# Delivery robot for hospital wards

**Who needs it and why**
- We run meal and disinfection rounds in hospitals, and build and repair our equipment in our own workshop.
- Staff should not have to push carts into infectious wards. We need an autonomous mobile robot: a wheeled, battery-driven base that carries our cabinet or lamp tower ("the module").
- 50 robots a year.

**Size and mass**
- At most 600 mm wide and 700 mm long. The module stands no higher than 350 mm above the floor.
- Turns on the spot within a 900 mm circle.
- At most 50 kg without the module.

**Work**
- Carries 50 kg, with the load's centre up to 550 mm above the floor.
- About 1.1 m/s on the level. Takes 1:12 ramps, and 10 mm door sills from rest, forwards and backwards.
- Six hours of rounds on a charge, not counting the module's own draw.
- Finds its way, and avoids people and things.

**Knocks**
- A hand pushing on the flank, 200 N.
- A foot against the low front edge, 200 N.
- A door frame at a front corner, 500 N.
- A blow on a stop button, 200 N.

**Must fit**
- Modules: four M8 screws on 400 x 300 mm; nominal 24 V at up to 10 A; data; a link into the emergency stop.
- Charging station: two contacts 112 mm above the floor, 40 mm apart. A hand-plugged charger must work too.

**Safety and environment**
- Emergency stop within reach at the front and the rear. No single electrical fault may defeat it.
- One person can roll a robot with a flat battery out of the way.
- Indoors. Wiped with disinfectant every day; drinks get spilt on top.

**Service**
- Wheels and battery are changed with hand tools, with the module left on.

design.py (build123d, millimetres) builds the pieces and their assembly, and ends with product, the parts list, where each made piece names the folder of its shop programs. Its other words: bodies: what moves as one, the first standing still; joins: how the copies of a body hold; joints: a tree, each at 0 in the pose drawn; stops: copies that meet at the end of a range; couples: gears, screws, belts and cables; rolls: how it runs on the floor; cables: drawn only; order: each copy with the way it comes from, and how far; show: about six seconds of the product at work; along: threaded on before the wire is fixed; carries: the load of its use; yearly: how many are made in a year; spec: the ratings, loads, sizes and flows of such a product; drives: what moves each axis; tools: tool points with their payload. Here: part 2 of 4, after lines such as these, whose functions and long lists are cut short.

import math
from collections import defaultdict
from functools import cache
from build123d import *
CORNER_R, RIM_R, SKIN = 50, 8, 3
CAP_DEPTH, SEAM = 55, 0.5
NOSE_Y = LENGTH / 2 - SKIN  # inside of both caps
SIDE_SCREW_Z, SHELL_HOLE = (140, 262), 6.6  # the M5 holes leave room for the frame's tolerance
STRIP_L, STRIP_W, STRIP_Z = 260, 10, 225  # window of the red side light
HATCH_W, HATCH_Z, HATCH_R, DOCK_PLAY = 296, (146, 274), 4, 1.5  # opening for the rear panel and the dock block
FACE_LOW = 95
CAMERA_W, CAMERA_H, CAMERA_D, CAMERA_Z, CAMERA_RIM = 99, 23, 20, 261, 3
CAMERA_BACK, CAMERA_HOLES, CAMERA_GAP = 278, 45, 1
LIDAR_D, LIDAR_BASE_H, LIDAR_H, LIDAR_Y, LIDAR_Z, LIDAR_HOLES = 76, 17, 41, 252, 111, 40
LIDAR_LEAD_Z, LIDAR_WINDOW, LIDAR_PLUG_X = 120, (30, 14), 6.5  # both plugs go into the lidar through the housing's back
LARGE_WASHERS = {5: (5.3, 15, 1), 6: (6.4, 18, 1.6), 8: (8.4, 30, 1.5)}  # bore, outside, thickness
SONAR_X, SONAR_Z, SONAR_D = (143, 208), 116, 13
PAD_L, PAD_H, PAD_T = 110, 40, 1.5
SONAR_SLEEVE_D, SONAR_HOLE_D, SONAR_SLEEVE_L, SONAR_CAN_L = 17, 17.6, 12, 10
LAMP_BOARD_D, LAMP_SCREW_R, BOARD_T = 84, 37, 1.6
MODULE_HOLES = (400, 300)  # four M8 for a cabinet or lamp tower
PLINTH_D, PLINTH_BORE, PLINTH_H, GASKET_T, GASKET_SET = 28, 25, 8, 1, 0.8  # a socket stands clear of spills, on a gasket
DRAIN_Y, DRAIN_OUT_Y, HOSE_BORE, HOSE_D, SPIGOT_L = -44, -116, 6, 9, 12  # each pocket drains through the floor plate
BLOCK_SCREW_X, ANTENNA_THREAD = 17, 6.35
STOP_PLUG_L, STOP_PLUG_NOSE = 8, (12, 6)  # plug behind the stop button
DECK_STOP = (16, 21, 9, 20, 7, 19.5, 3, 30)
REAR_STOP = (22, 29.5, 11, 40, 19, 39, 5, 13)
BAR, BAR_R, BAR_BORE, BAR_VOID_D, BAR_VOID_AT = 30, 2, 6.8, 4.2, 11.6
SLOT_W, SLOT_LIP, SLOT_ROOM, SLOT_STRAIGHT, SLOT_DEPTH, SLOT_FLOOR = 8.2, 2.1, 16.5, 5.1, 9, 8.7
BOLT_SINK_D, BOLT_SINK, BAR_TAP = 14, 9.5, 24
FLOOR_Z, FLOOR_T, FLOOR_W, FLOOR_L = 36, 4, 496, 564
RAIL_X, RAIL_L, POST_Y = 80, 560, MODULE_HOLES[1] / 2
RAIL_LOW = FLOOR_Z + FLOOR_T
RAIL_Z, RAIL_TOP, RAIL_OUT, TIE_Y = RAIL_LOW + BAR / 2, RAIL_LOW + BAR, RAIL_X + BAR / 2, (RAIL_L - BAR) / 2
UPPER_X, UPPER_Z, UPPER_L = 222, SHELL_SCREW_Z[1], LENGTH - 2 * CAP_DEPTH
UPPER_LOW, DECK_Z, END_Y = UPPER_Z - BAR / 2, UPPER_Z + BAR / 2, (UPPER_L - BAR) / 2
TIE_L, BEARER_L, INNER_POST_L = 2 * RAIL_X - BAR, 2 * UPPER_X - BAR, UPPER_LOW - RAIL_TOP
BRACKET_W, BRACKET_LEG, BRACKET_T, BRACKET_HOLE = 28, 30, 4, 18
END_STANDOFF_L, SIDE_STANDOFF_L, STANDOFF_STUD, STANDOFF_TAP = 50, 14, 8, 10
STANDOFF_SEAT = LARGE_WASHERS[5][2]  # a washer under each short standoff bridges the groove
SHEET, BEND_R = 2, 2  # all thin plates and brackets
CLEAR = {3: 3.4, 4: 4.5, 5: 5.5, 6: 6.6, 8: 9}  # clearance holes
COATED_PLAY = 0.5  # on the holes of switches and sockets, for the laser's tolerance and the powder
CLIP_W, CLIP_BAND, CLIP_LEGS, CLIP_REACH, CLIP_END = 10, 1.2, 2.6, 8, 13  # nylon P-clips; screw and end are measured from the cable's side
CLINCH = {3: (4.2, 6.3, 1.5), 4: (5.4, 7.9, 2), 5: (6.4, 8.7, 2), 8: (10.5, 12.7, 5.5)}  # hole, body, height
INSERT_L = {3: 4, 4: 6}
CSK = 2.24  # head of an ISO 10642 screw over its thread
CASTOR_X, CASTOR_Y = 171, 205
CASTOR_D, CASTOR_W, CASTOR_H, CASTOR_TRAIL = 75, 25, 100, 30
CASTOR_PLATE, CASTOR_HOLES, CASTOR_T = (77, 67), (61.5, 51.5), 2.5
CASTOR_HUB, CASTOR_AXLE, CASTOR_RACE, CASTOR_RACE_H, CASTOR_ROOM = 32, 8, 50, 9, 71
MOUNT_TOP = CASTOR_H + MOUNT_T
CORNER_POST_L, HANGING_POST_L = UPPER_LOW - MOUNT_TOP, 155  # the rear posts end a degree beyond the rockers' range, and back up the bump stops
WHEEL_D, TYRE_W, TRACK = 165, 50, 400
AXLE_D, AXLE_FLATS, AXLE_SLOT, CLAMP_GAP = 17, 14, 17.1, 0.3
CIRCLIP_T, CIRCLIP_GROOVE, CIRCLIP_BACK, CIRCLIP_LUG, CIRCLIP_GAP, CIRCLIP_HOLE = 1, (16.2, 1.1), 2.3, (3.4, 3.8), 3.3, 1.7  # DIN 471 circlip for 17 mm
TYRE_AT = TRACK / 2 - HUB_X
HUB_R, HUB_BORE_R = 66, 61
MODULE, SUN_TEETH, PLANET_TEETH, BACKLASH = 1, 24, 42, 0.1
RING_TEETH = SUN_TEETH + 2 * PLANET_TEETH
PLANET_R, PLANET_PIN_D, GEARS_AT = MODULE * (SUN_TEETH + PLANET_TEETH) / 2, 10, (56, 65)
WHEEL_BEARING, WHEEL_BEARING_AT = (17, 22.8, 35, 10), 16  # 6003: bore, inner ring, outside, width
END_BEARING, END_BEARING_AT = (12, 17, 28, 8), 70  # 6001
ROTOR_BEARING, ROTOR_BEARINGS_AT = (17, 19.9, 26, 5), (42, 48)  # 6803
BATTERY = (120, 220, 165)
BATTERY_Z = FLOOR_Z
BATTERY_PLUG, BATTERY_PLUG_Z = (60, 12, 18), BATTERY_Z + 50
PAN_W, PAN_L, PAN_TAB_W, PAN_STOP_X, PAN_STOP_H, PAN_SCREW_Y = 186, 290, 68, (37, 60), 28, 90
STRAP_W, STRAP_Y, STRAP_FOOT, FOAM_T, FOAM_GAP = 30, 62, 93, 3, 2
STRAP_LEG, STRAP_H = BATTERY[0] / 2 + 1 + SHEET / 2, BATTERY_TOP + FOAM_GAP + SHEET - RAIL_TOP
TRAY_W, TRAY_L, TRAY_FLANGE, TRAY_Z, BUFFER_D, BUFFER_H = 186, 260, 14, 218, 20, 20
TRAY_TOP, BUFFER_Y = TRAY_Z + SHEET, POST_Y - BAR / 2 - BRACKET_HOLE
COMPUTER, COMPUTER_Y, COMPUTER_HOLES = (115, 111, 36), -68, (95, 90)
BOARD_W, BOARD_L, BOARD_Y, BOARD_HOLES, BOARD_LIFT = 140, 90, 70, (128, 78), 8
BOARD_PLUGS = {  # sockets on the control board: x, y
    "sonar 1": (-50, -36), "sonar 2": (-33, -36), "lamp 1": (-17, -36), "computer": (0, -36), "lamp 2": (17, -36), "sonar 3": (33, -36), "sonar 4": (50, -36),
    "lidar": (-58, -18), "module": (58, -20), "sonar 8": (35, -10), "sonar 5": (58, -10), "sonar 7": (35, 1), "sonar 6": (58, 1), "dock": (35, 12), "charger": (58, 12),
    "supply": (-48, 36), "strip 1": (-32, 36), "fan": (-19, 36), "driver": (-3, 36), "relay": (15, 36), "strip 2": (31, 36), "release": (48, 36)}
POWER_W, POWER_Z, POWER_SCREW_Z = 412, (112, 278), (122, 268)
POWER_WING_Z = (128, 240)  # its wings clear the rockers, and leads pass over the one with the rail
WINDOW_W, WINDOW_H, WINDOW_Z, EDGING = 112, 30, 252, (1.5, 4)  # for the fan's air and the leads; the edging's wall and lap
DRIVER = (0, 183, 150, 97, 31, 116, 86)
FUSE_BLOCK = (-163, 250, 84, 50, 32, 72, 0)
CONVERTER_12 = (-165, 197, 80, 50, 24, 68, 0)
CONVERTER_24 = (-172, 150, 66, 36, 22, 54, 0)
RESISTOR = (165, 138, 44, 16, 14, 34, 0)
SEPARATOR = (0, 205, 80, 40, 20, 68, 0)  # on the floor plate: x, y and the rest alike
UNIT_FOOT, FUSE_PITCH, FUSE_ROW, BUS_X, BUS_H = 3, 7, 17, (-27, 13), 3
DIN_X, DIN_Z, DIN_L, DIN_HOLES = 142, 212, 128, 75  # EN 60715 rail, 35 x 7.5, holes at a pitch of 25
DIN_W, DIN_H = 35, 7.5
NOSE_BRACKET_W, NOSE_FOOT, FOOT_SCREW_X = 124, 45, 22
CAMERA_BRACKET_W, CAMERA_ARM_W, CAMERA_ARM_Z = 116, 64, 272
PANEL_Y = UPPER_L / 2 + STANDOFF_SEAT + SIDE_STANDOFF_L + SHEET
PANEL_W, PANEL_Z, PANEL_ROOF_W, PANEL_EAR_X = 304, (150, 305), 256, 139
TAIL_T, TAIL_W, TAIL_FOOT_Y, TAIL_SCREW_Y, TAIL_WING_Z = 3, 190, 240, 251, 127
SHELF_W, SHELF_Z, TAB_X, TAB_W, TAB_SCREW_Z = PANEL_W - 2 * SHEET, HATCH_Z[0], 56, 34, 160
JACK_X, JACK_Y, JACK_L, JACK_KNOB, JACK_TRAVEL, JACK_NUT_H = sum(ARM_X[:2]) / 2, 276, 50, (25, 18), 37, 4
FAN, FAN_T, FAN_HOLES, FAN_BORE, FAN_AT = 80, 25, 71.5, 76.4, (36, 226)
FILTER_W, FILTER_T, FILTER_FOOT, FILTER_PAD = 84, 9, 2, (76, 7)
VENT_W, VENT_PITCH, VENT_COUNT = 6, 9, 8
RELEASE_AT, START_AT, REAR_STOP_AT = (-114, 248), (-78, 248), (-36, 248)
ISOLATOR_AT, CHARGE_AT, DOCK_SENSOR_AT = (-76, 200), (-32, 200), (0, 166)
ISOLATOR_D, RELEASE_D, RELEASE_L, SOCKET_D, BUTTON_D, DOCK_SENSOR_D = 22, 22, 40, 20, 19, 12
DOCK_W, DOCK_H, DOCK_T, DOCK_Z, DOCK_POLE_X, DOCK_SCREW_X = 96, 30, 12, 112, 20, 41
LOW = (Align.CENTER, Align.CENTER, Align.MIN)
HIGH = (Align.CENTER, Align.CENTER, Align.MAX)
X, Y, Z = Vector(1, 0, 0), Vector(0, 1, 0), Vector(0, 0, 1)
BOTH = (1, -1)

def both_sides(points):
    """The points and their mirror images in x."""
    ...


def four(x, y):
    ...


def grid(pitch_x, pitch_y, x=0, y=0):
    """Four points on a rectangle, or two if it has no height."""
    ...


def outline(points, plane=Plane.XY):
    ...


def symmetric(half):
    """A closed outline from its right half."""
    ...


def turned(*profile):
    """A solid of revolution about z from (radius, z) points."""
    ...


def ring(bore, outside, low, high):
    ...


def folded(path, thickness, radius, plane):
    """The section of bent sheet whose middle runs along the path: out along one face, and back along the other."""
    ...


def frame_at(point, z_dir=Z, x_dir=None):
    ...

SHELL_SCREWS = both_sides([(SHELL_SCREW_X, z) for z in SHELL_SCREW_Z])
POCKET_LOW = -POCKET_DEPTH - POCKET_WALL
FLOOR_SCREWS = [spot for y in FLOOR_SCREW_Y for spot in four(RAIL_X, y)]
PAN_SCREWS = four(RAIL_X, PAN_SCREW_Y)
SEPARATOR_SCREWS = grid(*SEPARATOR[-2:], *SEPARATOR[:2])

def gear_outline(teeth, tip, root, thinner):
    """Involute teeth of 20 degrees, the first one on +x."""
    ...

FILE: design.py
def make_hub_encoder():
    """Hall sensors and the reader that looks at the rim of the rotor."""
    with BuildPart() as board:
        add(ring(52, 116, 26.4, 28))
        with Locations((0, 0, 28)):
            with PolarLocations(55, 4, start_angle=60, angular_range=60):
                Box(4, 5, 2.4, align=LOW)
    return board.part


def make_hub_rotor():
    """The magnet bell, with the brake's lining inside and the sun gear outside."""
    seat = ROTOR_BEARING[2] / 2
    with BuildPart() as rotor:
        extrude(Plane.XY.offset(55) * gear_outline(SUN_TEETH, MODULE, 1.25 * MODULE, BACKLASH), amount=GEARS_AT[1] - 55, dir=Z)
        add(ring(0, AXLE_D + 0.6, 50, GEARS_AT[1]), mode=Mode.SUBTRACT)
        add(turned((AXLE_D / 2 + 0.3, 55), (58, 55), (58, 31), (55.5, 31), (55.5, 32), (52.6, 32), (52.6, 47), (55.5, 47), (55.5, 52), (30, 52), (30, 49.5), (18, 49.5), (18, 52),
                   (16, 52), (16, 42), (seat, 42), (seat, 53), (11.5, 53), (11.5, 53.5), (AXLE_D / 2 + 0.3, 53.5)))
    return rotor.part


def make_hub_planet():
    with BuildPart() as planet:
        extrude(Plane.XY.offset(GEARS_AT[0]) * gear_outline(PLANET_TEETH, MODULE, 1.25 * MODULE, BACKLASH), amount=GEARS_AT[1] - GEARS_AT[0], dir=Z)
        add(ring(0, PLANET_PIN_D, *GEARS_AT), mode=Mode.SUBTRACT)
    return planet.part


def make_hub_ring_gear():
    with BuildPart() as gear:
        add(ring(0, 2 * HUB_BORE_R, *GEARS_AT))
        gaps = Plane.XY.offset(GEARS_AT[0]) * Rot(0, 0, 180 / RING_TEETH) * gear_outline(RING_TEETH, 1.25 * MODULE, 0.9 * MODULE, -BACKLASH)
        extrude(gaps, amount=GEARS_AT[1] - GEARS_AT[0], dir=Z, mode=Mode.SUBTRACT)
    return gear.part


def make_hub_shell():
    seat, floor, near, far = END_BEARING[2] / 2, END_BEARING_AT + END_BEARING[3], TYRE_AT - TYRE_W / 2, TYRE_AT + TYRE_W / 2
    return turned((HUB_BORE_R, 19), (HUB_R, 19), (HUB_R, near - 2), (HUB_R + 3, near - 2), (HUB_R + 3, near), (HUB_R, near), (HUB_R, far), (HUB_R + 3, far), (HUB_R + 3, far + 2),
                  (HUB_BORE_R, far + 2), (HUB_BORE_R - 4, far), (26, far), (22, far + 4), (0, far + 4), (0, floor + 1), (seat - 2, floor + 1), (seat - 2, floor), (seat, floor),
                  (seat, END_BEARING_AT), (19, END_BEARING_AT), (19, 75), (HUB_BORE_R, 75))


def make_hub_cover():
    seat = WHEEL_BEARING[2] / 2
    with BuildPart() as cover:
        add(turned((15, 8), (22, 8), (26, 15), (HUB_R, 15), (HUB_R, 19), (HUB_BORE_R, 19), (HUB_BORE_R, 22), (58, 22), (58, 19), (22, 19), (22, 26), (seat, 26), (seat, 16), (15, 16)))
        with PolarLocations(HUB_R - 3.5, 6):  # screw heads
            add(ring(0, 5.5, 13, 15))
    return cover.part


def make_hub_seal():
    """Its lip is drawn 0.6 into the axle that it presses on."""
    return turned((9.4, 13.5), (12, 10.5), (12, 9), (15, 9), (15, 15), (13.5, 15), (13.5, 11.5), (9.4, 15))


def make_tyre():
    with BuildPart() as tyre:
        add(ring(2 * HUB_R, WHEEL_D, TYRE_AT - TYRE_W / 2, TYRE_AT + TYRE_W / 2))
        fillet(tyre.edges().filter_by(GeomType.CIRCLE).group_by(SortBy.RADIUS)[-1], 9)
        for s in BOTH:  # tread grooves
            add(ring(WHEEL_D - 4, WHEEL_D + 1, TYRE_AT + s * 7 - 1.2, TYRE_AT + s * 7 + 1.2), mode=Mode.SUBTRACT)
    return tyre.part


def make_inner_ring(bore, rim, _, width):
    return ring(bore, rim, 0, width)


def make_outer_ring(_, rim, outside, width):
    """With its balls and seals."""
    inner, lip = rim / 2 + 0.05, (rim + 3 * outside) / 8
    return turned((inner, 0.3), (lip, 0.3), (lip, 0), (outside / 2, 0), (outside / 2, width), (lip, width), (lip, width - 0.3), (inner, width - 0.3))


# ================================================================ Castor, bought: the plate's top is z = 0 and the wheel trails at -x
CASTOR_AXLE_AT = Location((-CASTOR_TRAIL, 0, CASTOR_D / 2 - CASTOR_H), (90, 0, 0))
CASTOR_CROWN = -CASTOR_T - CASTOR_RACE_H


def make_castor_plate():
    under = CASTOR_CROWN - CASTOR_T - 0.2
    with BuildPart() as plate:
        with BuildSketch():
            RectangleRounded(*CASTOR_PLATE, 6)
            with GridLocations(*CASTOR_HOLES, 2, 2):
                Circle(4.1, mode=Mode.SUBTRACT)
        extrude(amount=-CASTOR_T)
        add(turned((0, -CASTOR_T), (18, -CASTOR_T), (23, -6.5), (5, -6.5), (5, under), (7.4, under), (4.8, under - 2.4), (0, under - 2.4)))  # upper race and king pin
    return plate.part


def make_castor_fork():
    with BuildPart() as fork:
        with BuildSketch(Plane.YZ):
            with Locations((0, CASTOR_CROWN - CASTOR_H)):
                RectangleRounded(CASTOR_HUB + 2 * CASTOR_T, 2 * CASTOR_H, 2.5 * CASTOR_T)
                RectangleRounded(CASTOR_HUB, 2 * (CASTOR_H - CASTOR_T), 1.5 * CASTOR_T, mode=Mode.SUBTRACT)
        extrude(amount=CASTOR_D, both=True)
        with BuildSketch(Plane.XZ):
            knee, axle = CASTOR_CROWN - CASTOR_RACE_H, CASTOR_D / 2 - CASTOR_H
            add(outline([(CASTOR_RACE / 2, CASTOR_CROWN), (-CASTOR_RACE / 2, CASTOR_CROWN), (-CASTOR_TRAIL - 10, axle + 3), (-CASTOR_TRAIL + 7, axle - 7.5), (CASTOR_RACE / 2, knee)]))
            with Locations((-CASTOR_TRAIL, axle)):
                Circle(1.3 * CASTOR_AXLE + 0.1)
        extrude(amount=CASTOR_D, both=True, mode=Mode.INTERSECT)
        add(turned((0, CASTOR_CROWN), (CASTOR_RACE / 2 - 0.5, CASTOR_CROWN), (23, -6.6), (0, -6.6)))  # lower race
        add(ring(0, 10.2, CASTOR_CROWN - 5, 0), mode=Mode.SUBTRACT)
        with Locations(CASTOR_AXLE_AT):
            Cylinder(CASTOR_AXLE / 2, CASTOR_HUB + 2 * CASTOR_T + 10)
        for s in BOTH:  # bolt head and nut
            with BuildSketch(Plane(CASTOR_AXLE_AT.position + Y * s * (CASTOR_HUB / 2 + CASTOR_T), X, Y * s)):
                RegularPolygon(6.5, 6, major_radius=False)
            extrude(amount=5)
    return fork.part


def make_castor_wheel():
    with BuildPart() as wheel:
        with Locations(CASTOR_AXLE_AT):
            Cylinder(CASTOR_D / 2, CASTOR_W)
            fillet(wheel.edges().filter_by(GeomType.CIRCLE), 4)
            for s in BOTH:
                add(ring(0, CASTOR_D - 24, s * 5, s * CASTOR_W), mode=Mode.SUBTRACT)
            add(ring(0, 18, 0.2 - CASTOR_HUB / 2, CASTOR_HUB / 2 - 0.2))
            Cylinder(CASTOR_AXLE / 2 + 0.1, CASTOR_HUB, mode=Mode.SUBTRACT)
    return wheel.part


# ================================================================ Plates and brackets inside
def make_battery_tray():
    """Shuts the floor plate's opening from below and presses the battery up into its straps; two tongues at each end locate it."""
    stop, root = BATTERY[1] / 2 + 1 + SHEET / 2, BATTERY[1] / 2 + 1 - BEND_R
    with BuildPart() as tray:
        with BuildSketch():
            RectangleRounded(PAN_W, 2 * root, 5)
            RectangleRounded(PAN_TAB_W, PAN_L, 5)
            with Locations(*PAN_SCREWS):
                Circle(CLEAR[6] / 2, mode=Mode.SUBTRACT)
        extrude(amount=SHEET)
        path = [(-stop, PAN_STOP_H), (-stop, SHEET / 2), (stop, SHEET / 2), (stop, PAN_STOP_H)]
        for s in BOTH:
            extrude(folded(path, SHEET, BEND_R, Plane.YZ.offset(s * PAN_STOP_X[0])), amount=PAN_STOP_X[1] - PAN_STOP_X[0], dir=X * s)
    return tray.part


def make_battery_strap():
    """Stays on the rails at z = 0, and guides the battery as it goes in from below."""
    with BuildPart() as strap:
        path = symmetric([(STRAP_FOOT, SHEET / 2), (STRAP_LEG, SHEET / 2), (STRAP_LEG, STRAP_H - SHEET / 2)])
        extrude(folded(path, SHEET, BEND_R, Plane.XZ), amount=STRAP_W / 2, both=True)
        with Locations(*both_sides([(RAIL_X, 0)])):
            Hole(CLEAR[6] / 2)
    return strap.part


BUFFERS = four(RAIL_X, BUFFER_Y)
COMPUTER_SCREWS = grid(*COMPUTER_HOLES, y=COMPUTER_Y)
BOARD_POSTS = [*grid(*BOARD_HOLES), (0, BOARD_PLUGS["computer"][1] + 14), (46.5, -4.5)]  # the last two take the push on the inner sockets
BOARD_SCREWS = [(x, BOARD_Y + y) for x, y in BOARD_POSTS]


def make_electronics_tray():
    with BuildPart() as tray:
        side = (TRAY_W - SHEET) / 2
        extrude(folded(symmetric([(side, TRAY_FLANGE), (side, SHEET / 2)]), SHEET, BEND_R, Plane.XZ), amount=TRAY_L / 2, both=True)
        for spots, d in ((BUFFERS, CLEAR[6]), (COMPUTER_SCREWS, CLEAR[3]), (BOARD_SCREWS, CLINCH[3][0])):
            with Locations(*spots):
                Hole(d / 2)
    return tray.part


def unit_screws(x, z, _w, _h, _d, across, upright):
    return grid(across, upright, x, z)


POWER_SCREWS = both_sides([(RAIL_X, z) for z in POWER_SCREW_Z])
POWER_UNITS = {"Motor driver": DRIVER, "Fuse block": FUSE_BLOCK, "Converter 12 V": CONVERTER_12, "Converter 24 V": CONVERTER_24, "Precharge resistor": RESISTOR}
UNIT_SCREWS = [spot for unit in POWER_UNITS.values() for spot in unit_screws(*unit)]
DIN_SCREWS = grid(DIN_HOLES, 0, DIN_X, DIN_Z)


def make_power_plate():
    """Braces the rear posts and carries the switchgear on y = 0."""
    (low, top), (wing_low, wing_top), half = POWER_Z, POWER_WING_Z, POWER_W / 2
    with BuildPart() as plate:
        with BuildSketch(Plane.XZ) as plan:
            add(outline([(RAIL_OUT, low), (RAIL_OUT, wing_low), (half, wing_low), (half, wing_top), (RAIL_OUT, wing_top), (RAIL_OUT, top), (-half, top), (-half, wing_low), (-RAIL_OUT, wing_low), (-RAIL_OUT, low)]))
            fillet(plan.vertices(), 5)
            with Locations((0, WINDOW_Z)):
                SlotOverall(WINDOW_W, WINDOW_H, mode=Mode.SUBTRACT)
            for spots, d in ((POWER_SCREWS, CLEAR[6]), (UNIT_SCREWS + DIN_SCREWS, CLINCH[4][0])):
                with Locations(*spots):
                    Circle(d / 2, mode=Mode.SUBTRACT)
        extrude(amount=SHEET)
    return plate.part


FOOT_SCREWS, TAIL_SCREWS = both_sides([(FOOT_SCREW_X, TIE_Y)]), both_sides([(RAIL_X, TAIL_SCREW_Y)])
LOW_SHELL_SCREWS, HIGH_SHELL_SCREWS = SHELL_SCREWS[:2], SHELL_SCREWS[2:]
TAB_SCREWS, EAR_SCREWS, JACKS = both_sides([(TAB_X, TAB_SCREW_Z)]), both_sides([(PANEL_EAR_X, UPPER_Z)]), both_sides([(JACK_X, JACK_Y)])
FAN_SCREWS = grid(FAN_HOLES, FAN_HOLES, *FAN_AT)
DOCK_SCREWS, DOCK_POLES = both_sides([(DOCK_SCREW_X, DOCK_Z)]), both_sides([(DOCK_POLE_X, DOCK_Z)])
PANEL_IN = PANEL_Y - SHEET


def make_nose_bracket():
    """An angle whose foot stands on the front tie and whose leg takes the cap's lower screws. The leg's outside is y = 0."""
    with BuildPart() as bracket:
        path = [(-NOSE_FOOT, RAIL_TOP + SHEET / 2), (-SHEET / 2, RAIL_TOP + SHEET / 2), (-SHEET / 2, FACE_LOW - SEAM)]
        extrude(folded(path, SHEET, BEND_R, Plane.YZ), amount=NOSE_BRACKET_W / 2, both=True)
        fillet(bracket.edges().filter_by(Axis.Y).group_by(Axis.Z)[-1], 5)
        with Locations(*[(x, y - NOSE_Y, RAIL_TOP) for x, y in FOOT_SCREWS]):
            Cylinder(CLEAR[6] / 2, SHEET, align=LOW, mode=Mode.SUBTRACT)
        with BuildSketch(Plane.XZ):
            with Locations(*LOW_SHELL_SCREWS):
                Circle(CLINCH[5][0] / 2)
        extrude(amount=SHEET, mode=Mode.SUBTRACT)
    return bracket.part


def make_tail_bracket():
    """Stands on the rails and takes the push of the dock. Its shelf is the floor of the recess and holds both jack screws. The origin is the robot's."""
    leg, foot, shelf, tab = NOSE_Y - TAIL_T / 2, RAIL_TOP + TAIL_T / 2, SHELF_Z - TAIL_T / 2, PANEL_IN - TAIL_T / 2
    with BuildPart() as bracket:
        extrude(folded([(TAIL_FOOT_Y, foot), (leg, foot), (leg, TAIL_WING_Z)], TAIL_T, TAIL_T, Plane.YZ), amount=TAIL_W / 2, both=True)
        extrude(folded([(leg, TAIL_WING_Z), (leg, shelf), (PANEL_IN + TAIL_T, shelf)], TAIL_T, TAIL_T, Plane.YZ), amount=SHELF_W / 2, both=True)
        for x, z in TAB_SCREWS:
            extrude(folded([(JACK_Y, shelf), (tab, shelf), (tab, z + 9)], TAIL_T, TAIL_T, Plane.YZ.offset(x)), amount=TAB_W / 2, both=True)
        for spots, d, z in ((TAIL_SCREWS, CLEAR[6], RAIL_TOP + TAIL_T), (JACKS, CLINCH[8][0], SHELF_Z)):
            with Locations(*[(x, y, z) for x, y in spots]):
                Cylinder(d / 2, TAIL_T, align=HIGH, mode=Mode.SUBTRACT)
        with BuildSketch(Plane.XZ):
            for spots, d in ((LOW_SHELL_SCREWS + TAB_SCREWS, CLINCH[5][0]), (DOCK_SCREWS, CLEAR[4]), (DOCK_POLES, 12)):
                with Locations(*spots):
                    Circle(d / 2)
        extrude(amount=-NOSE_Y, mode=Mode.SUBTRACT)
    return bracket.part


def make_rear_panel():
    """The back, sides and roof of the recess; the roof's rim takes the cap's upper screws. The face is y = 0."""
    (low, top), deep, side, roof, root = PANEL_Z, NOSE_Y - PANEL_Y, (PANEL_W - SHEET) / 2, HATCH_Z[1] + SHEET, HATCH_Z[1] - SHEET / 2
    with BuildPart() as panel:
        extrude(folded(symmetric([(side, deep - 1), (side, -SHEET / 2)]), SHEET, BEND_R, Plane.XY.offset(low)), amount=top - low, dir=Z)
        with Locations((0, 0, root - 3)):  # leaves an ear at each side, and a relief for the roof's bend
            Box(PANEL_ROOF_W + 6, 2 * SHEET, top, align=LOW, mode=Mode.SUBTRACT)
        path = [(-SHEET / 2, low), (-SHEET / 2, roof), (deep - SHEET / 2, roof), (deep - SHEET / 2, top)]
        extrude(folded(path, SHEET, BEND_R, Plane.YZ), amount=PANEL_ROOF_W / 2, both=True)
        with BuildSketch(Plane.XZ):
            for spots, d in ((HIGH_SHELL_SCREWS, CLINCH[5][0]), (EAR_SCREWS + TAB_SCREWS, SHELL_HOLE), (FAN_SCREWS, CLEAR[5])):
                with Locations(*spots):
                    Circle(d / 2)
            for at, d in ((ISOLATOR_AT, ISOLATOR_D), (REAR_STOP_AT, REAR_STOP[0]), (RELEASE_AT, RELEASE_D), (START_AT, BUTTON_D), (CHARGE_AT, SOCKET_D), (DOCK_SENSOR_AT, DOCK_SENSOR_D)):
                with Locations(at):
                    Circle((d + COATED_PLAY) / 2)
            for k in range(VENT_COUNT):  # too narrow for a finger
                x = (k - (VENT_COUNT - 1) / 2) * VENT_PITCH
                with Locations((FAN_AT[0] + x, FAN_AT[1])):
                    SlotOverall(2 * round(math.sqrt((FAN_BORE / 2) ** 2 - x**2) - 1), VENT_W, rotation=90)
        extrude(amount=deep, both=True, mode=Mode.SUBTRACT)
    return panel.part


CAMERA_SCREWS = both_sides([(CAMERA_HOLES / 2, CAMERA_Z)])


def make_camera_bracket():
    """Clamped to the front bearer at y = 0 by the two standoffs; its arm holds the camera's back."""
    reach, arm, top = UPPER_L / 2 - CAMERA_BACK + SHEET / 2, CAMERA_ARM_Z + SHEET / 2, UPPER_Z + 10
    with BuildPart() as bracket:
        path = [(-SHEET / 2, top), (-SHEET / 2, arm), (reach, arm), (reach, CAMERA_Z - 9)]
        extrude(folded(path, SHEET, BEND_R, Plane.YZ), amount=CAMERA_ARM_W / 2, both=True)
        with BuildSketch(Plane.XZ):
            with Locations((0, UPPER_Z)):
                RectangleRounded(CAMERA_BRACKET_W, 20, 4)
        extrude(amount=SHEET)
        with BuildSketch(Plane.XZ):
            for spots, thread in ((HIGH_SHELL_SCREWS, 5), (CAMERA_SCREWS, 3)):
                with Locations(*spots):
                    Circle(CLEAR[thread] / 2)
        extrude(amount=CAMERA_BACK, mode=Mode.SUBTRACT)
    return bracket.part


def make_control_board():
    with BuildPart() as board:
        with BuildSketch():
            Rectangle(BOARD_W, BOARD_L)
            with Locations(*BOARD_POSTS):
                Circle(1.6, mode=Mode.SUBTRACT)
        extrude(amount=BOARD_T)
    return board.part


# ================================================================ Bought units
def make_camera():
    """Its back is z = 0."""
    with BuildPart() as camera:
        with BuildSketch():
            SlotOverall(CAMERA_W, CAMERA_H)
        extrude(amount=CAMERA_D)
        fillet(camera.edges().group_by(Axis.Z)[-1], 1)
        with BuildSketch(Plane.XY.offset(CAMERA_D)):
            SlotOverall(CAMERA_W - 2 * CAMERA_RIM, CAMERA_H - 2 * CAMERA_RIM)
        extrude(amount=-2, mode=Mode.SUBTRACT)
        with Locations(*both_sides([(CAMERA_HOLES / 2, 0)])):
            Cylinder(1.5, 5, align=LOW, mode=Mode.SUBTRACT)
    return camera.part


def make_camera_glass():
    with BuildPart() as glass:
        with BuildSketch(Plane.XY.offset(CAMERA_D - 2)):
            SlotOverall(CAMERA_W - 2 * CAMERA_RIM, CAMERA_H - 2 * CAMERA_RIM)
        extrude(amount=1.6)
    return glass.part


def make_lidar_base():
    with BuildPart() as base:
        Cylinder(LIDAR_D / 2, LIDAR_BASE_H, align=LOW)
        chamfer(base.edges().group_by(Axis.Z)[0], 2)
        Cylinder(10, LIDAR_BASE_H + 12, align=LOW)
        with Locations(*grid(LIDAR_HOLES, LIDAR_HOLES)):
            Cylinder(1.5, 6, align=LOW, mode=Mode.SUBTRACT)
        with Locations(*[(s * LIDAR_PLUG_X, LIDAR_D / 2, LIDAR_LEAD_Z - LIDAR_Z) for s in BOTH]):  # sockets for USB and 5 V
            Box(9, 10, 4.5, mode=Mode.SUBTRACT)
    return base.part


def make_lidar_head():
    with BuildPart() as head:
        add(ring(0, LIDAR_D - 3, LIDAR_BASE_H + 0.2, LIDAR_H))
        fillet(head.edges().group_by(Axis.Z)[-1], 5)
        Cylinder(10.05, LIDAR_BASE_H + 12.1, align=LOW, mode=Mode.SUBTRACT)
        with BuildSketch(Plane.XZ.offset(LIDAR_D / 2 - 9)):  # laser and lens
            with Locations(*both_sides([(11, LIDAR_H - 11)])):
                Circle(4.5)
        extrude(amount=9, mode=Mode.SUBTRACT)
    return head.part


def make_sonar():
    """Its face is z = 0, and its can bears on the end of the pad's sleeve."""
    neck = -PAD_T - SONAR_SLEEVE_L
    return turned((0, -0.4), (SONAR_D / 2 - 1.5, -0.4), (SONAR_D / 2 - 1.5, 0), (SONAR_D / 2, 0), (SONAR_D / 2, neck), (8.5, neck), (8.5, neck - SONAR_CAN_L), (0, neck - SONAR_CAN_L))


def make_light_strip():
    """A channel that sticks to the panel's inside at z = 0, with its red lens in the window."""
    with BuildPart() as strip:
        Box(STRIP_L + 16, STRIP_W + 10, 9, align=HIGH)
        with BuildSketch():
            SlotOverall(STRIP_L - 0.8, STRIP_W - 0.8)
        extrude(amount=SKIN)
    return strip.part


def make_stop_body(d, collar, collar_h, _head, _head_h, _rise, travel, deep):
    with BuildPart() as body:
        Cylinder(collar / 2, collar_h, align=LOW)
        fillet(body.edges().group_by(Axis.Z)[-1], 1.2)
        Cylinder(d / 2, deep, align=HIGH)
        add(ring(0, d - 3.8, collar_h - travel - 2, collar_h), mode=Mode.SUBTRACT)
        add(ring(0, STOP_PLUG_NOSE[0], -deep, STOP_PLUG_NOSE[1] - deep), mode=Mode.SUBTRACT)
    return body.part


def make_stop_plug():
    """Latches in the back of the deck's button, so that the deck can be unplugged."""
    with BuildPart() as plug:
        with Locations((0, 0, -DECK_STOP[-1])):
            Cylinder(DECK_STOP[0] / 2, STOP_PLUG_L, align=HIGH)
            Cylinder(STOP_PLUG_NOSE[0] / 2, STOP_PLUG_NOSE[1], align=LOW)
    return plug.part


def make_stop_head(d, _collar, collar_h, head, head_h, rise, _travel, _deep):
    with BuildPart() as button:
        add(ring(0, head, rise - head_h, rise))
        fillet(button.edges().group_by(Axis.Z)[-1], head_h / 2)
        add(ring(0, d - 4, collar_h - 2, rise - head_h))
    return button.part

def make_stop_contacts():
    with BuildPart() as contacts:
        with Locations((0, 0, -REAR_STOP[-1])):
            Box(29.5, 29.5, 6, align=HIGH)
            with GridLocations(10, 0, 2, 1):
                Box(9.7, 38, 34, align=HIGH)
    return contacts.part


def make_push_button():
    return turned((0, -30), (8.5, -30), (8.5, -16), (BUTTON_D / 2, -16), (BUTTON_D / 2, 0), (11, 0), (11, 1), (10, 2), (7.4, 2), (7.4, -3), (0, -3))


def make_push_button_cap():
    return turned((0, -3), (3, -3), (3, -0.5), (7.25, -0.5), (7.25, 2.3), (0, 2.3))


def make_isolator():
    """Goes in from behind, where it bears on z = 0."""
    with BuildPart() as body:
        Cylinder(23, 38, align=HIGH)
        Cylinder(ISOLATOR_D / 2, 14, align=LOW)
        add(ring(0, 10.1, 2, 14), mode=Mode.SUBTRACT)
        add(ring(0, 15.6, 2.9, 6.1), mode=Mode.SUBTRACT)  # bayonet groove for the key's lug, and its way in
        with Locations((0, -4, 2.9)):
            Box(3.4, 7.6, 14, align=LOW, mode=Mode.SUBTRACT)
        with Locations(*both_sides([(11, 0)])):
            add(ring(0, 8, -52, -38))
    return body.part


def make_isolator_key():
    with BuildPart() as key:
        add(turned((0, 2), (5, 2), (5, 14.2), (11, 14.2), (11, 19), (0, 19)))
        with Locations((4, 0, 3)):
            Box(6.8, 3, 3, align=LOW)
        with BuildSketch(Plane.XY.offset(19)):
            SlotOverall(40, 9, rotation=90)
        extrude(amount=13)
    return key.part


def make_release_switch():
    """Goes in from behind, where it bears on z = 0."""
    return turned((0, -RELEASE_L), (16, -RELEASE_L), (16, 0), (RELEASE_D / 2, 0), (RELEASE_D / 2, 9), (3.1, 9), (3.1, 1), (0, 1))


def make_release_knob():
    with BuildPart() as knob:
        add(turned((0, 1), (3, 1), (3, 9.2), (12, 9.2), (12, 14), (0, 14)))
        with BuildSketch(Plane.XY.offset(14)):
            SlotOverall(30, 7, rotation=90)
        extrude(amount=12)
    return knob.part


def make_dock_sensor():
    return turned((0, -24), (DOCK_SENSOR_D / 2, -24), (DOCK_SENSOR_D / 2, 0), (8, 0), (8, 3), (5, 5), (0, 5))


def socket_contacts(count):
    """Places on the 11 mm circle of a GX20 insert; an eighth is in the middle."""
    return PolarLocations(5.5, min(count, 7)).local_locations + [Location()] * (count > 7)


def make_socket(count, female=False):
    """GX20: goes in from behind, where its flange bears on z = 0. An outlet has female contacts, so that nothing live stands bare."""
    with BuildPart() as socket:
        add(turned((0, -8.5), (SOCKET_D / 2, -8.5), (SOCKET_D / 2, -2.5), (12, -2.5), (12, 0), (SOCKET_D / 2, 0), (SOCKET_D / 2, 13), (8.5, 13), (8.5, 1), (0, 1)))
        if female:
            add(ring(0, 13, 1, 12))
        with Locations(*socket_contacts(count)):
            add(ring(0, 1.5, -13.5, 8))
            if female:
                add(ring(0, 1.5, 4, 12), mode=Mode.SUBTRACT)
        with Locations((0, 8.5, 1)):  # key
            Box(2, 2, 12, align=LOW)
    return socket.part


def make_socket_cap(count=0):
    """Screws onto a GX20 socket and has the same origin. With contacts, it is the plug that bridges the stop loop."""
    with BuildPart() as cap:
        add(turned((SOCKET_D / 2, 5), (12, 5), (12, 16), (11, 17), (0, 17), (0, 13), (SOCKET_D / 2, 13)))
        if count:
            add(ring(0, 14.5, 3, 13))
            with Locations(*socket_contacts(count)):
                add(ring(0, 1.5, 3, 9), mode=Mode.SUBTRACT)
    return cap.part


def make_back_plug(d, low, high, hollow):
    """Latches over the terminals at the back of a module socket, so that the deck can be unplugged."""
    return turned((0, low), (d / 2, low), (d / 2, high), (d / 2 - 1.5, high), (d / 2 - 1.5, high - hollow), (0, high - hollow))


def make_socket_gasket():
    return ring(SOCKET_D, SOCKET_D + 4, 0, GASKET_T)


def make_drain_hose():
    """From a pocket's spigot at the origin, over the wheel guard and down through the floor plate."""
    ahead, drop = DRAIN_OUT_Y - DRAIN_Y, DECK_Z + POCKET_LOW - FLOOR_Z
    with BuildPart() as hose:
        with BuildLine(Plane.YZ) as path:
            FilletPolyline((0, 0), (0, -40), (ahead, -85), (ahead, -drop), radius=30)
        with BuildSketch():
            Circle(HOSE_D / 2)
            Circle(HOSE_BORE / 2, mode=Mode.SUBTRACT)
        sweep(path=path.line)
    return hose.part


def make_dock_block():
    with BuildPart() as block:
        with BuildSketch():
            RectangleRounded(DOCK_W, DOCK_H, 5)
        extrude(amount=DOCK_T)
        with Locations(*both_sides([(DOCK_POLE_X, 0)])):
            add(ring(0, 11.5, -8, 0))
            add(ring(0, 5, -8, DOCK_T), mode=Mode.SUBTRACT)
        with Locations(*both_sides([(DOCK_SCREW_X, 0)])):
            Cylinder(2, 8, align=LOW, mode=Mode.SUBTRACT)
    return block.part


def make_dock_contact():
    with BuildPart() as contact:
        add(ring(0, 5, -14, DOCK_T))
        with Locations((0, 0, DOCK_T)):
            Box(30, DOCK_H - 8, 2, align=LOW)
    return contact.part


def make_fan_frame():
    with BuildPart() as frame:
        for z in (0, FAN_T - 4):
            with BuildSketch(Plane.XY.offset(z)):
                RectangleRounded(FAN, FAN, 4)
                with Locations(*grid(FAN_HOLES, FAN_HOLES)):
                    Circle(2.15, mode=Mode.SUBTRACT)
            extrude(amount=4)
        Cylinder(FAN / 2 - 0.3, FAN_T, align=LOW)
        Cylinder(FAN_BORE / 2, FAN_T, align=LOW, mode=Mode.SUBTRACT)
        with PolarLocations(0, 2, angular_range=180):
            Box(FAN - 2, 4, 3, align=LOW)
        Cylinder(17.5, 3, align=LOW)
        Cylinder(5, 16, align=LOW)
    return frame.part


def make_fan_rotor():
    with BuildPart() as rotor:
        add(ring(0, 35, 3.3, FAN_T - 1))
        with Locations((0, 0, FAN_T / 2 + 1)):
            with PolarLocations(26, 7):
                Box(21, 20, 1.2, rotation=(40, 0, 0))
        Cylinder(FAN_BORE / 2 - 1, FAN_T, align=LOW, mode=Mode.INTERSECT)
        Cylinder(5.05, 16.1, align=LOW, mode=Mode.SUBTRACT)
    return rotor.part


def make_filter_frame():
    """Screwed on with the fan; its grille snaps off, so that the pad can be washed"""
    pad_d, pad_t = FILTER_PAD
    with BuildPart() as frame:
        with BuildSketch():
            RectangleRounded(FILTER_W, FILTER_W, 5)
            with Locations(*grid(FAN_HOLES, FAN_HOLES)):
                Circle(CLEAR[5] / 2, mode=Mode.SUBTRACT)
        extrude(amount=FILTER_FOOT)
        Cylinder(pad_d / 2 + 2, FILTER_T, align=LOW)
        Cylinder(pad_d / 2, FILTER_T, align=LOW, mode=Mode.SUBTRACT)
        with Locations((0, 0, pad_t)):
            with PolarLocations(0, 4, angular_range=180):
                Box(pad_d + 2, 2, FILTER_T - pad_t, align=LOW)
    return frame.part


def make_filter_pad():
    return ring(0, FILTER_PAD[0], 0, FILTER_PAD[1])


def make_battery():
    w, length, h = BATTERY
    with BuildPart() as battery:
        Box(w, length, h, align=LOW)
        fillet(battery.edges(), 3)
        with Locations(*[(0, s * length / 2, h - 25) for s in BOTH]):  # grips
            Box(70, 16, 18, mode=Mode.SUBTRACT)
        with Locations((0, length / 2, BATTERY_PLUG_Z - BATTERY_Z)):  # keyed plug for load, charge and CAN leads
            Box(*BATTERY_PLUG, align=(Align.CENTER, Align.MIN, Align.CENTER))
    return battery.part


def make_computer():
    w, length, h = COMPUTER
    with BuildPart() as computer:
        with BuildSketch():
            RectangleRounded(w, length, 8)
        extrude(amount=h)
        with Locations((0, 0, h)):  # cooling fins
            with GridLocations(9, 0, 11, 1):
                Box(5, length, 7, align=HIGH, mode=Mode.SUBTRACT)
        with Locations(*[(0, s * length / 2, h / 2 - 3) for s in BOTH]):  # ports
            with GridLocations(22, 0, 4, 1):
                Box(13, 6, 6, mode=Mode.SUBTRACT)
        with Locations(*grid(*COMPUTER_HOLES)):
            Cylinder(1.5, 6, align=LOW, mode=Mode.SUBTRACT)
    return computer.part


def flanged_unit(_x, _z, w, h, depth, across, upright):
    """A case with screw ears, at its sides or above and below, lying on z = 0."""
    with BuildPart() as unit:
        with BuildSketch():
            RectangleRounded(w, h, 3)
            with Locations(*grid(across, upright)):
                Circle(CLEAR[4] / 2, mode=Mode.SUBTRACT)
        extrude(amount=UNIT_FOOT)
        with BuildSketch():
            RectangleRounded(*((w, upright - 12) if upright else (across - 12, h)), 3)
        extrude(amount=depth)
    return unit.part


def make_motor_driver():
    with BuildPart() as driver:
        add(flanged_unit(*DRIVER))
        with Locations((0, 0, DRIVER[4])):
            with GridLocations(0, 8, 1, 8):
                Box(DRIVER[2], 4, 6, align=HIGH, mode=Mode.SUBTRACT)
        with Locations(*[(0, s * (DRIVER[6] / 2 - 6), 15) for s in BOTH]):  # plug-in terminals
            with GridLocations(32, 0, 3, 1):
                Box(28, 10, 12)
    return driver.part


def make_fuse_block():
    with BuildPart() as block:
        add(flanged_unit(*FUSE_BLOCK))
        with Locations((0, 0, FUSE_BLOCK[4])):  # blade fuses
            with GridLocations(FUSE_PITCH, 0, 8, 1):
                Box(4, 14, 6, align=LOW)
        with Locations((-sum(BUS_X) / 2, FUSE_ROW, FUSE_BLOCK[4])):  # negative bus
            Box(BUS_X[1] - BUS_X[0], 10, BUS_H, align=LOW)
    return block.part


def finned_unit(unit):
    with BuildPart() as case:
        add(flanged_unit(*unit))
        with Locations((0, 0, unit[4])):
            with GridLocations(7, 0, round(unit[5] / 7) - 3, 1):
                Box(3, unit[3], 5, align=HIGH, mode=Mode.SUBTRACT)
    return case.part


def make_din_rail():
    with BuildPart() as rail:
        section = symmetric([(13.5, 0), (13.5, DIN_H - 1), (DIN_W / 2, DIN_H - 1), (DIN_W / 2, DIN_H), (12.5, DIN_H), (12.5, 1)])
        extrude(outline(section, Plane.YZ), amount=DIN_L / 2, both=True)
        with Locations(*grid(DIN_HOLES, 0)):
            Hole(CLEAR[4] / 2)
    return rail.part


def make_din_unit(_x, w, h, depth):
    """Clips round the rail's flanges; its terminals open above and below."""
    with BuildPart() as unit:
        section = symmetric([(DIN_W / 2, DIN_H), (DIN_W / 2, DIN_H - 1), (DIN_W / 2 - 1.5, DIN_H - 1), (DIN_W / 2 - 1.5, 4), (h / 2, 4), (h / 2, depth - 16), (22.5, depth - 16), (22.5, depth + DIN_H)])
        extrude(outline(section, Plane.YZ), amount=w / 2, both=True)
        with Locations(*[(x, y, depth - 16) for x, y in four(w / 4, h / 2 - 8)]):
            Cylinder(3, 6, mode=Mode.SUBTRACT)
    return unit.part


def make_stub_antenna():
    return turned((0, -11), (ANTENNA_THREAD / 2, -11), (ANTENNA_THREAD / 2, 0), (5, 0), (5, 30), (3, 34), (0, 34))


def make_patch_antenna():
    with BuildPart() as patch:
        Box(60, 20, 1.5, align=LOW)
    return patch.part


def make_foam_pad():
    with BuildPart() as pad:
        Box(BATTERY[0] - 20, STRAP_W - 5, FOAM_T, align=HIGH)
    return pad.part


def make_buffer():
    with BuildPart() as buffer:
        add(ring(0, BUFFER_D, 0, BUFFER_H))
        add(ring(0, 6, -18, 0))
        add(ring(0, 6, BUFFER_H - 7, BUFFER_H), mode=Mode.SUBTRACT)
    return buffer.part


def make_edge_grommet():
    wall, lap = EDGING
    with BuildPart() as edging:
        for low, high, out in ((-SHEET - wall, -SHEET, lap), (-SHEET, 0, 0), (0, wall, lap)):
            with BuildSketch(Plane.XY.offset(low)):
                SlotOverall(WINDOW_W + 2 * out, WINDOW_H + 2 * out)
                SlotOverall(WINDOW_W - 2 * wall, WINDOW_H - 2 * wall, mode=Mode.SUBTRACT)
            extrude(amount=high - low)
    return edging.part


def make_cable_clip(d):
    """Nylon P-clip on z = 0: the cable runs along y over the origin, and the screw is at +x."""
    r, bend, end = (d + CLIP_BAND) / 2, 1 + CLIP_BAND / 2, d / 2 + CLIP_END
    centre, upper = r + CLIP_BAND / 2, CLIP_LEGS - CLIP_BAND / 2
    fall = math.degrees(math.asin((centre - upper - bend) / (r + bend)))
    knee = (r + bend) * math.cos(math.radians(fall))
    with BuildPart() as clip:
        with BuildLine(Plane.XZ) as path:
            Line((end, CLIP_BAND / 2), (0, CLIP_BAND / 2))
            CenterArc((0, centre), r, -90, -270 - fall)
            CenterArc((knee, upper + bend), bend, 180 - fall, 90 + fall)
            Line((knee, upper), (end, upper))
        with BuildSketch(Plane((end, 0, CLIP_BAND / 2), Y, -X)):
            Rectangle(CLIP_W, CLIP_BAND)
        sweep(path=path.line)
        with Locations((d / 2 + CLIP_REACH, 0)):
            Hole(2.2)
        fillet(clip.edges().filter_by(Axis.Z).group_by(Axis.X)[-1], 0.4 * CLIP_W)
    return clip.part


def make_corner_bracket():
    """One leg lies along +x and the other along +z."""
    with BuildPart() as bracket:
        extrude(outline([(0, 0), (BRACKET_LEG, 0), (BRACKET_LEG, BRACKET_T), (BRACKET_T, BRACKET_LEG), (0, BRACKET_LEG)], Plane.XZ), amount=BRACKET_W / 2, both=True)
        with Locations((BRACKET_T, 0, BRACKET_T)):
            Box(BRACKET_LEG, BRACKET_W - 5, BRACKET_LEG, align=(Align.MIN, Align.CENTER, Align.MIN), mode=Mode.SUBTRACT)
        with Locations((BRACKET_HOLE, 0, 0), frame_at((0, 0, BRACKET_HOLE), X)):
            Cylinder(CLEAR[6] / 2, 2 * BRACKET_T, mode=Mode.SUBTRACT)
    return bracket.part


# ================================================================ Fasteners
def hexagon(across_flats, low, high):
    with BuildPart() as prism:
        with BuildSketch(Plane.XY.offset(low)):
            RegularPolygon(across_flats / 2, 6, major_radius=False)
        extrude(amount=high - low)
    return prism.part


def socket_screw(profile, key, top):
    with BuildPart() as screw:
        add(turned(*profile))
        add(hexagon(key, top - 0.55 * key, top), mode=Mode.SUBTRACT)
    return screw.part


def shank(d, length):
    return [(0, -length), (d / 2 - 0.4, -length), (d / 2, 0.4 - length)]


def make_button_screw(d, length):
    head, key = {3: (5.7, 2), 4: (7.6, 2.5), 5: (9.5, 3), 6: (10.5, 4), 8: (14, 5)}[d]
    h = 0.55 * d
    with BuildPart() as screw:
        with BuildSketch(Plane.XZ):
            with BuildLine():
                Polyline((0.24 * head, h), (0, h), *shank(d, length), (d / 2, 0), (head / 2, 0), (head / 2, 0.15 * h))
                RadiusArc((0.24 * head, h), (head / 2, 0.15 * h), head / 2)
            make_face()
        revolve(axis=Axis.Z)
        add(hexagon(key, h - 0.55 * key, h), mode=Mode.SUBTRACT)
    return screw.part


def make_cap_screw(d, length):
    head, key = {5: (8.5, 4), 6: (10, 5), 8: (13, 6)}[d]
    return socket_screw([*shank(d, length), (d / 2, 0), (head / 2, 0), (head / 2, d), (0, d)], key, d)


def make_countersunk_screw(d, length):
    return socket_screw([*shank(d, length), (d / 2, (1 - CSK) * d / 2), (CSK * d / 2, 0), (0, 0)], {4: 2.5, 5: 3}[d], 0)


def make_set_screw(d, length):
    return socket_screw([*shank(d, length), (d / 2, 0), (0, 0)], d / 2, 0)


def make_large_washer(d):
    bore, outside, thickness = LARGE_WASHERS[d]
    return ring(bore, outside, 0, thickness)


def make_fan_screw():
    return turned((0, -13), (0.5, -13), (2.4, -9.5), (2.4, 0), (4.7, 0), (4.7, 2), (3, 3.6), (0, 3.6))


def make_nut(d, across_flats, height, collar=0):
    with BuildPart() as nut:
        add(hexagon(across_flats, 0, height))
        if collar:
            add(ring(0, across_flats - 1, height, height + collar))
        Hole(d / 2)
    return nut.part


def make_circlip():
    """Drawn sprung into its groove, with its gap at -y."""
    inner, (lug_w, lug_h) = CIRCLIP_GROOVE[0] / 2, CIRCLIP_LUG
    across, hanging = (CIRCLIP_GAP + lug_w) / 2, (Align.CENTER, Align.MAX)
    with BuildPart() as clip:
        with BuildSketch() as flat:
            with Locations((0, 0.2 * CIRCLIP_BACK)):
                Circle(inner + 0.8 * CIRCLIP_BACK)
            with Locations(*both_sides([(across, -0.6 * inner)])):
                Rectangle(lug_w, inner + lug_h, align=hanging)
            Circle(inner + lug_h, mode=Mode.INTERSECT)
            Circle(inner, mode=Mode.SUBTRACT)
            Rectangle(CIRCLIP_GAP, inner + 2 * lug_h, align=hanging, mode=Mode.SUBTRACT)
            fillet(flat.vertices(), 0.15 * CIRCLIP_BACK)
            with Locations(*both_sides([(across, -math.sqrt((inner + lug_h - CIRCLIP_HOLE) ** 2 - across**2))])):
                Circle(CIRCLIP_HOLE / 2, mode=Mode.SUBTRACT)
        extrude(amount=CIRCLIP_T)
    return clip.part


def make_clinch_nut(d):
    hole, body, h = CLINCH[d]
    return turned((d / 2, -0.9), (hole / 2, -0.9), (hole / 2, 0), (body / 2, 0), (body / 2, h), (d / 2, h))


def make_insert(d):
    return ring(d, d + 1, -INSERT_L[d], 0)


def make_board_standoff():
    return ring(3, CLINCH[3][0], 0, BOARD_LIFT)


def make_standoff(length):
    with BuildPart() as standoff:
        add(hexagon(8, 0, length))
        add(ring(0, 5, -STANDOFF_STUD, 0))
        add(ring(0, 5, length - STANDOFF_TAP, length), mode=Mode.SUBTRACT)
    return standoff.part


NUT_SECTION = symmetric([(6.2, -4.2), (8, -2.4), (8, 0)])  # under the lips of a slot 8 groove, which runs along x


def make_hammer_nut(d):
    with BuildPart() as nut:
        extrude(outline(NUT_SECTION, Plane.YZ), amount=3.9, both=True)
        for size, amount, mode in ((16, -4.2, Mode.INTERSECT), (7.8, 1.6, Mode.ADD)):
            with BuildSketch() as plan:
                Rectangle(7.8, size)
                fillet([v for v in plan.vertices() if v.X * v.Y > 0], 3.5)  # two round corners let it turn one way
            extrude(amount=amount, mode=mode)
        Hole(d / 2)
        add(ring(6.4, 7.4, SLOT_LIP - SLOT_DEPTH, -4))  # a coil spring bears on the groove's floor and keeps it where it is put
    return nut.part


def make_module_nut():
    """Fills the groove, so that its thread is a diameter long."""
    with BuildPart() as nut:
        extrude(outline(symmetric([(4.6, -6.3), (7.9, -2.9), (7.9, 0), (3.9, 0), (3.9, 1.8)]), Plane.YZ), amount=7, both=True)
        Hole(4)
    return nut.part


# ================================================================ Where each copy goes
PLACES = defaultdict(list)


def put(piece, *places):
    """Notes more places of a piece, and gives the names of those copies."""
    first = len(PLACES[piece])
    PLACES[piece] += places
    return [f"{piece}-{first + k + 1}" for k in range(len(places))]


def place_of(copy):
    piece, _, number = copy.rpartition("-")
    return PLACES[piece][int(number) - 1]


def copies(piece, shape):
    return [place * shape for place in PLACES[piece]]


def axis_of(place):
    return Plane(place).z_dir


def facing_up(spots, z):
    return [Pos(x, y, z) for x, y in spots]


def facing_down(spots, z):
    return [frame_at((x, y, z), -Z, X) for x, y in spots]


def facing_front(spots, y):
    return [frame_at((x, y, z), -Y, X) for x, z in spots]


def facing_rear(spots, y):
    return [frame_at((x, y, z), Y, -X) for x, z in spots]


def slot_fixing(screw, grip, groove, places, nut="Hammer nut M6"):
    """Screws through a plate into hammer nuts. The places are on the bar's face, looking out of it."""
    nuts = put(nut, *[frame_at(p.position - axis_of(p) * SLOT_LIP, axis_of(p), groove) for p in places])
    return nuts, put(screw, *[p * Pos(0, 0, grip) for p in places])


def seated_standoffs(groove, places):
    """Short standoffs, each on a washer that bears on both lips of the groove: the washers, and the fixing."""
    return put("Large washer M5", *places), slot_fixing("Side standoff", STANDOFF_SEAT, groove, places, "Hammer nut M5")


def on_bar(groove, face):
    """A corner bracket with its upright leg on a bar: the bracket, and that leg's fixing."""
    return put("Corner bracket", face), slot_fixing("Screw M6x12", BRACKET_T, groove, [face * frame_at((0, 0, BRACKET_HOLE), X)])


def clipped(d, place):
    """A cable clip on a bar's face with its tab along the groove: the clip, its fixing, and the middle of its loop."""
    fixing = slot_fixing("Screw M4x10", CLIP_LEGS, Plane(place).x_dir, [place * Pos(d / 2 + CLIP_REACH, 0, 0)], "Hammer nut M4")
    return put(f"Cable clip {d}", place), fixing, (place * Pos(0, 0, d / 2 + CLIP_BAND)).position


def castor(x, y):
    """Screwed on from below, trailing to the rear: its parts, and the screws."""
    parts = put("Castor plate", Pos(x, y, CASTOR_H)) + [put(f"Castor {part}", frame_at((x, y, CASTOR_H), Z, -Y))[0] for part in ("fork", "wheel")]
    return parts, put("Screw M8x16", *facing_down(grid(*CASTOR_HOLES, x, y), CASTOR_H - CASTOR_T))


HALF_TURN = Rot(0, 0, 180)
SIDES = [Location(), HALF_TURN]  # the wheel at +x, then the one at -x
QUARTERS = four(1, 1)

# Frame
lower_rails = put("Lower rail", *[side * frame_at((RAIL_X, 0, RAIL_Z), Y, X) for side in SIDES])
lower_ties = put("Lower tie", *[frame_at((0, s * TIE_Y, RAIL_Z), X, Z) for s in BOTH])
inner_posts = put("Inner post", *facing_up(four(RAIL_X, POST_Y), RAIL_TOP + INNER_POST_L / 2))
outer_posts = (put("Hanging post", *facing_up(four(UPPER_X, CASTOR_Y)[:2], UPPER_LOW - HANGING_POST_L / 2))
               + put("Corner post", *facing_up(four(UPPER_X, CASTOR_Y)[2:], MOUNT_TOP + CORNER_POST_L / 2)))
upper_rails = put("Upper rail", *[side * frame_at((UPPER_X, 0, UPPER_Z), Y, X) for side in SIDES])
deck_bearers = put("Deck bearer", *[frame_at((0, s * POST_Y, UPPER_Z), X, Z) for s in BOTH])
end_bearers = put("End bearer", *[frame_at((0, s * END_Y, UPPER_Z), X, Z) for s in BOTH])
SEAT = BAR / 2 - BOLT_SINK  # from a bar's middle to the head of its bolt
tie_bolts = put("Frame bolt", *[frame_at((sx * (RAIL_X + SEAT), sy * TIE_Y, RAIL_Z), X * sx) for sx, sy in QUARTERS])
post_foot_bolts = put("Frame bolt", *facing_down(four(RAIL_X, POST_Y), RAIL_Z - SEAT))
bearer_bolts = put("Frame bolt", *[frame_at((sx * (UPPER_X + SEAT), sy * y, UPPER_Z), X * sx) for y in (POST_Y, END_Y) for sx, sy in QUARTERS])
post_head_bolts = put("Frame bolt", *facing_up(four(RAIL_X, POST_Y) + four(UPPER_X, CASTOR_Y), UPPER_Z + SEAT))
module_nuts = put("Module nut", *facing_up(grid(*MODULE_HOLES), DECK_Z - SLOT_LIP))
module_plugs = put("Module plug", *facing_up(grid(*MODULE_HOLES), DECK_Z - SLOT_DEPTH + 12))
knees = [on_bar(Z, frame_at((sx * UPPER_X, sy * (CASTOR_Y - BAR / 2), UPPER_LOW), -Z, -Y * sy)) for sx, sy in QUARTERS]
ledges = [on_bar(Z, frame_at((sx * RAIL_X, sy * (POST_Y - BAR / 2), TRAY_Z - BUFFER_H), -Z, -Y * sy)) for sx, sy in QUARTERS]
knee_fixing = slot_fixing("Screw M6x12", BRACKET_T, Y, [place_of(knee[0]) * Pos(BRACKET_HOLE, 0, 0) for knee, _ in knees])
corner_post_bolts = put("Screw M8x20", *facing_down(four(UPPER_X, CASTOR_Y)[2:], CASTOR_H))
floor_plate = put("Floor plate", Pos(0, 0, FLOOR_Z))
floor_fixing = slot_fixing("Screw M6x12", FLOOR_T, Y, facing_down(FLOOR_SCREWS, RAIL_LOW))
separator = put("Charge separator", Pos(*SEPARATOR[:2], RAIL_LOW))
separator_nuts = put("Clinch nut M4", *facing_down(SEPARATOR_SCREWS, FLOOR_Z))
separator_screws = put("Screw M4x10", *facing_up(SEPARATOR_SCREWS, RAIL_LOW + UNIT_FOOT))
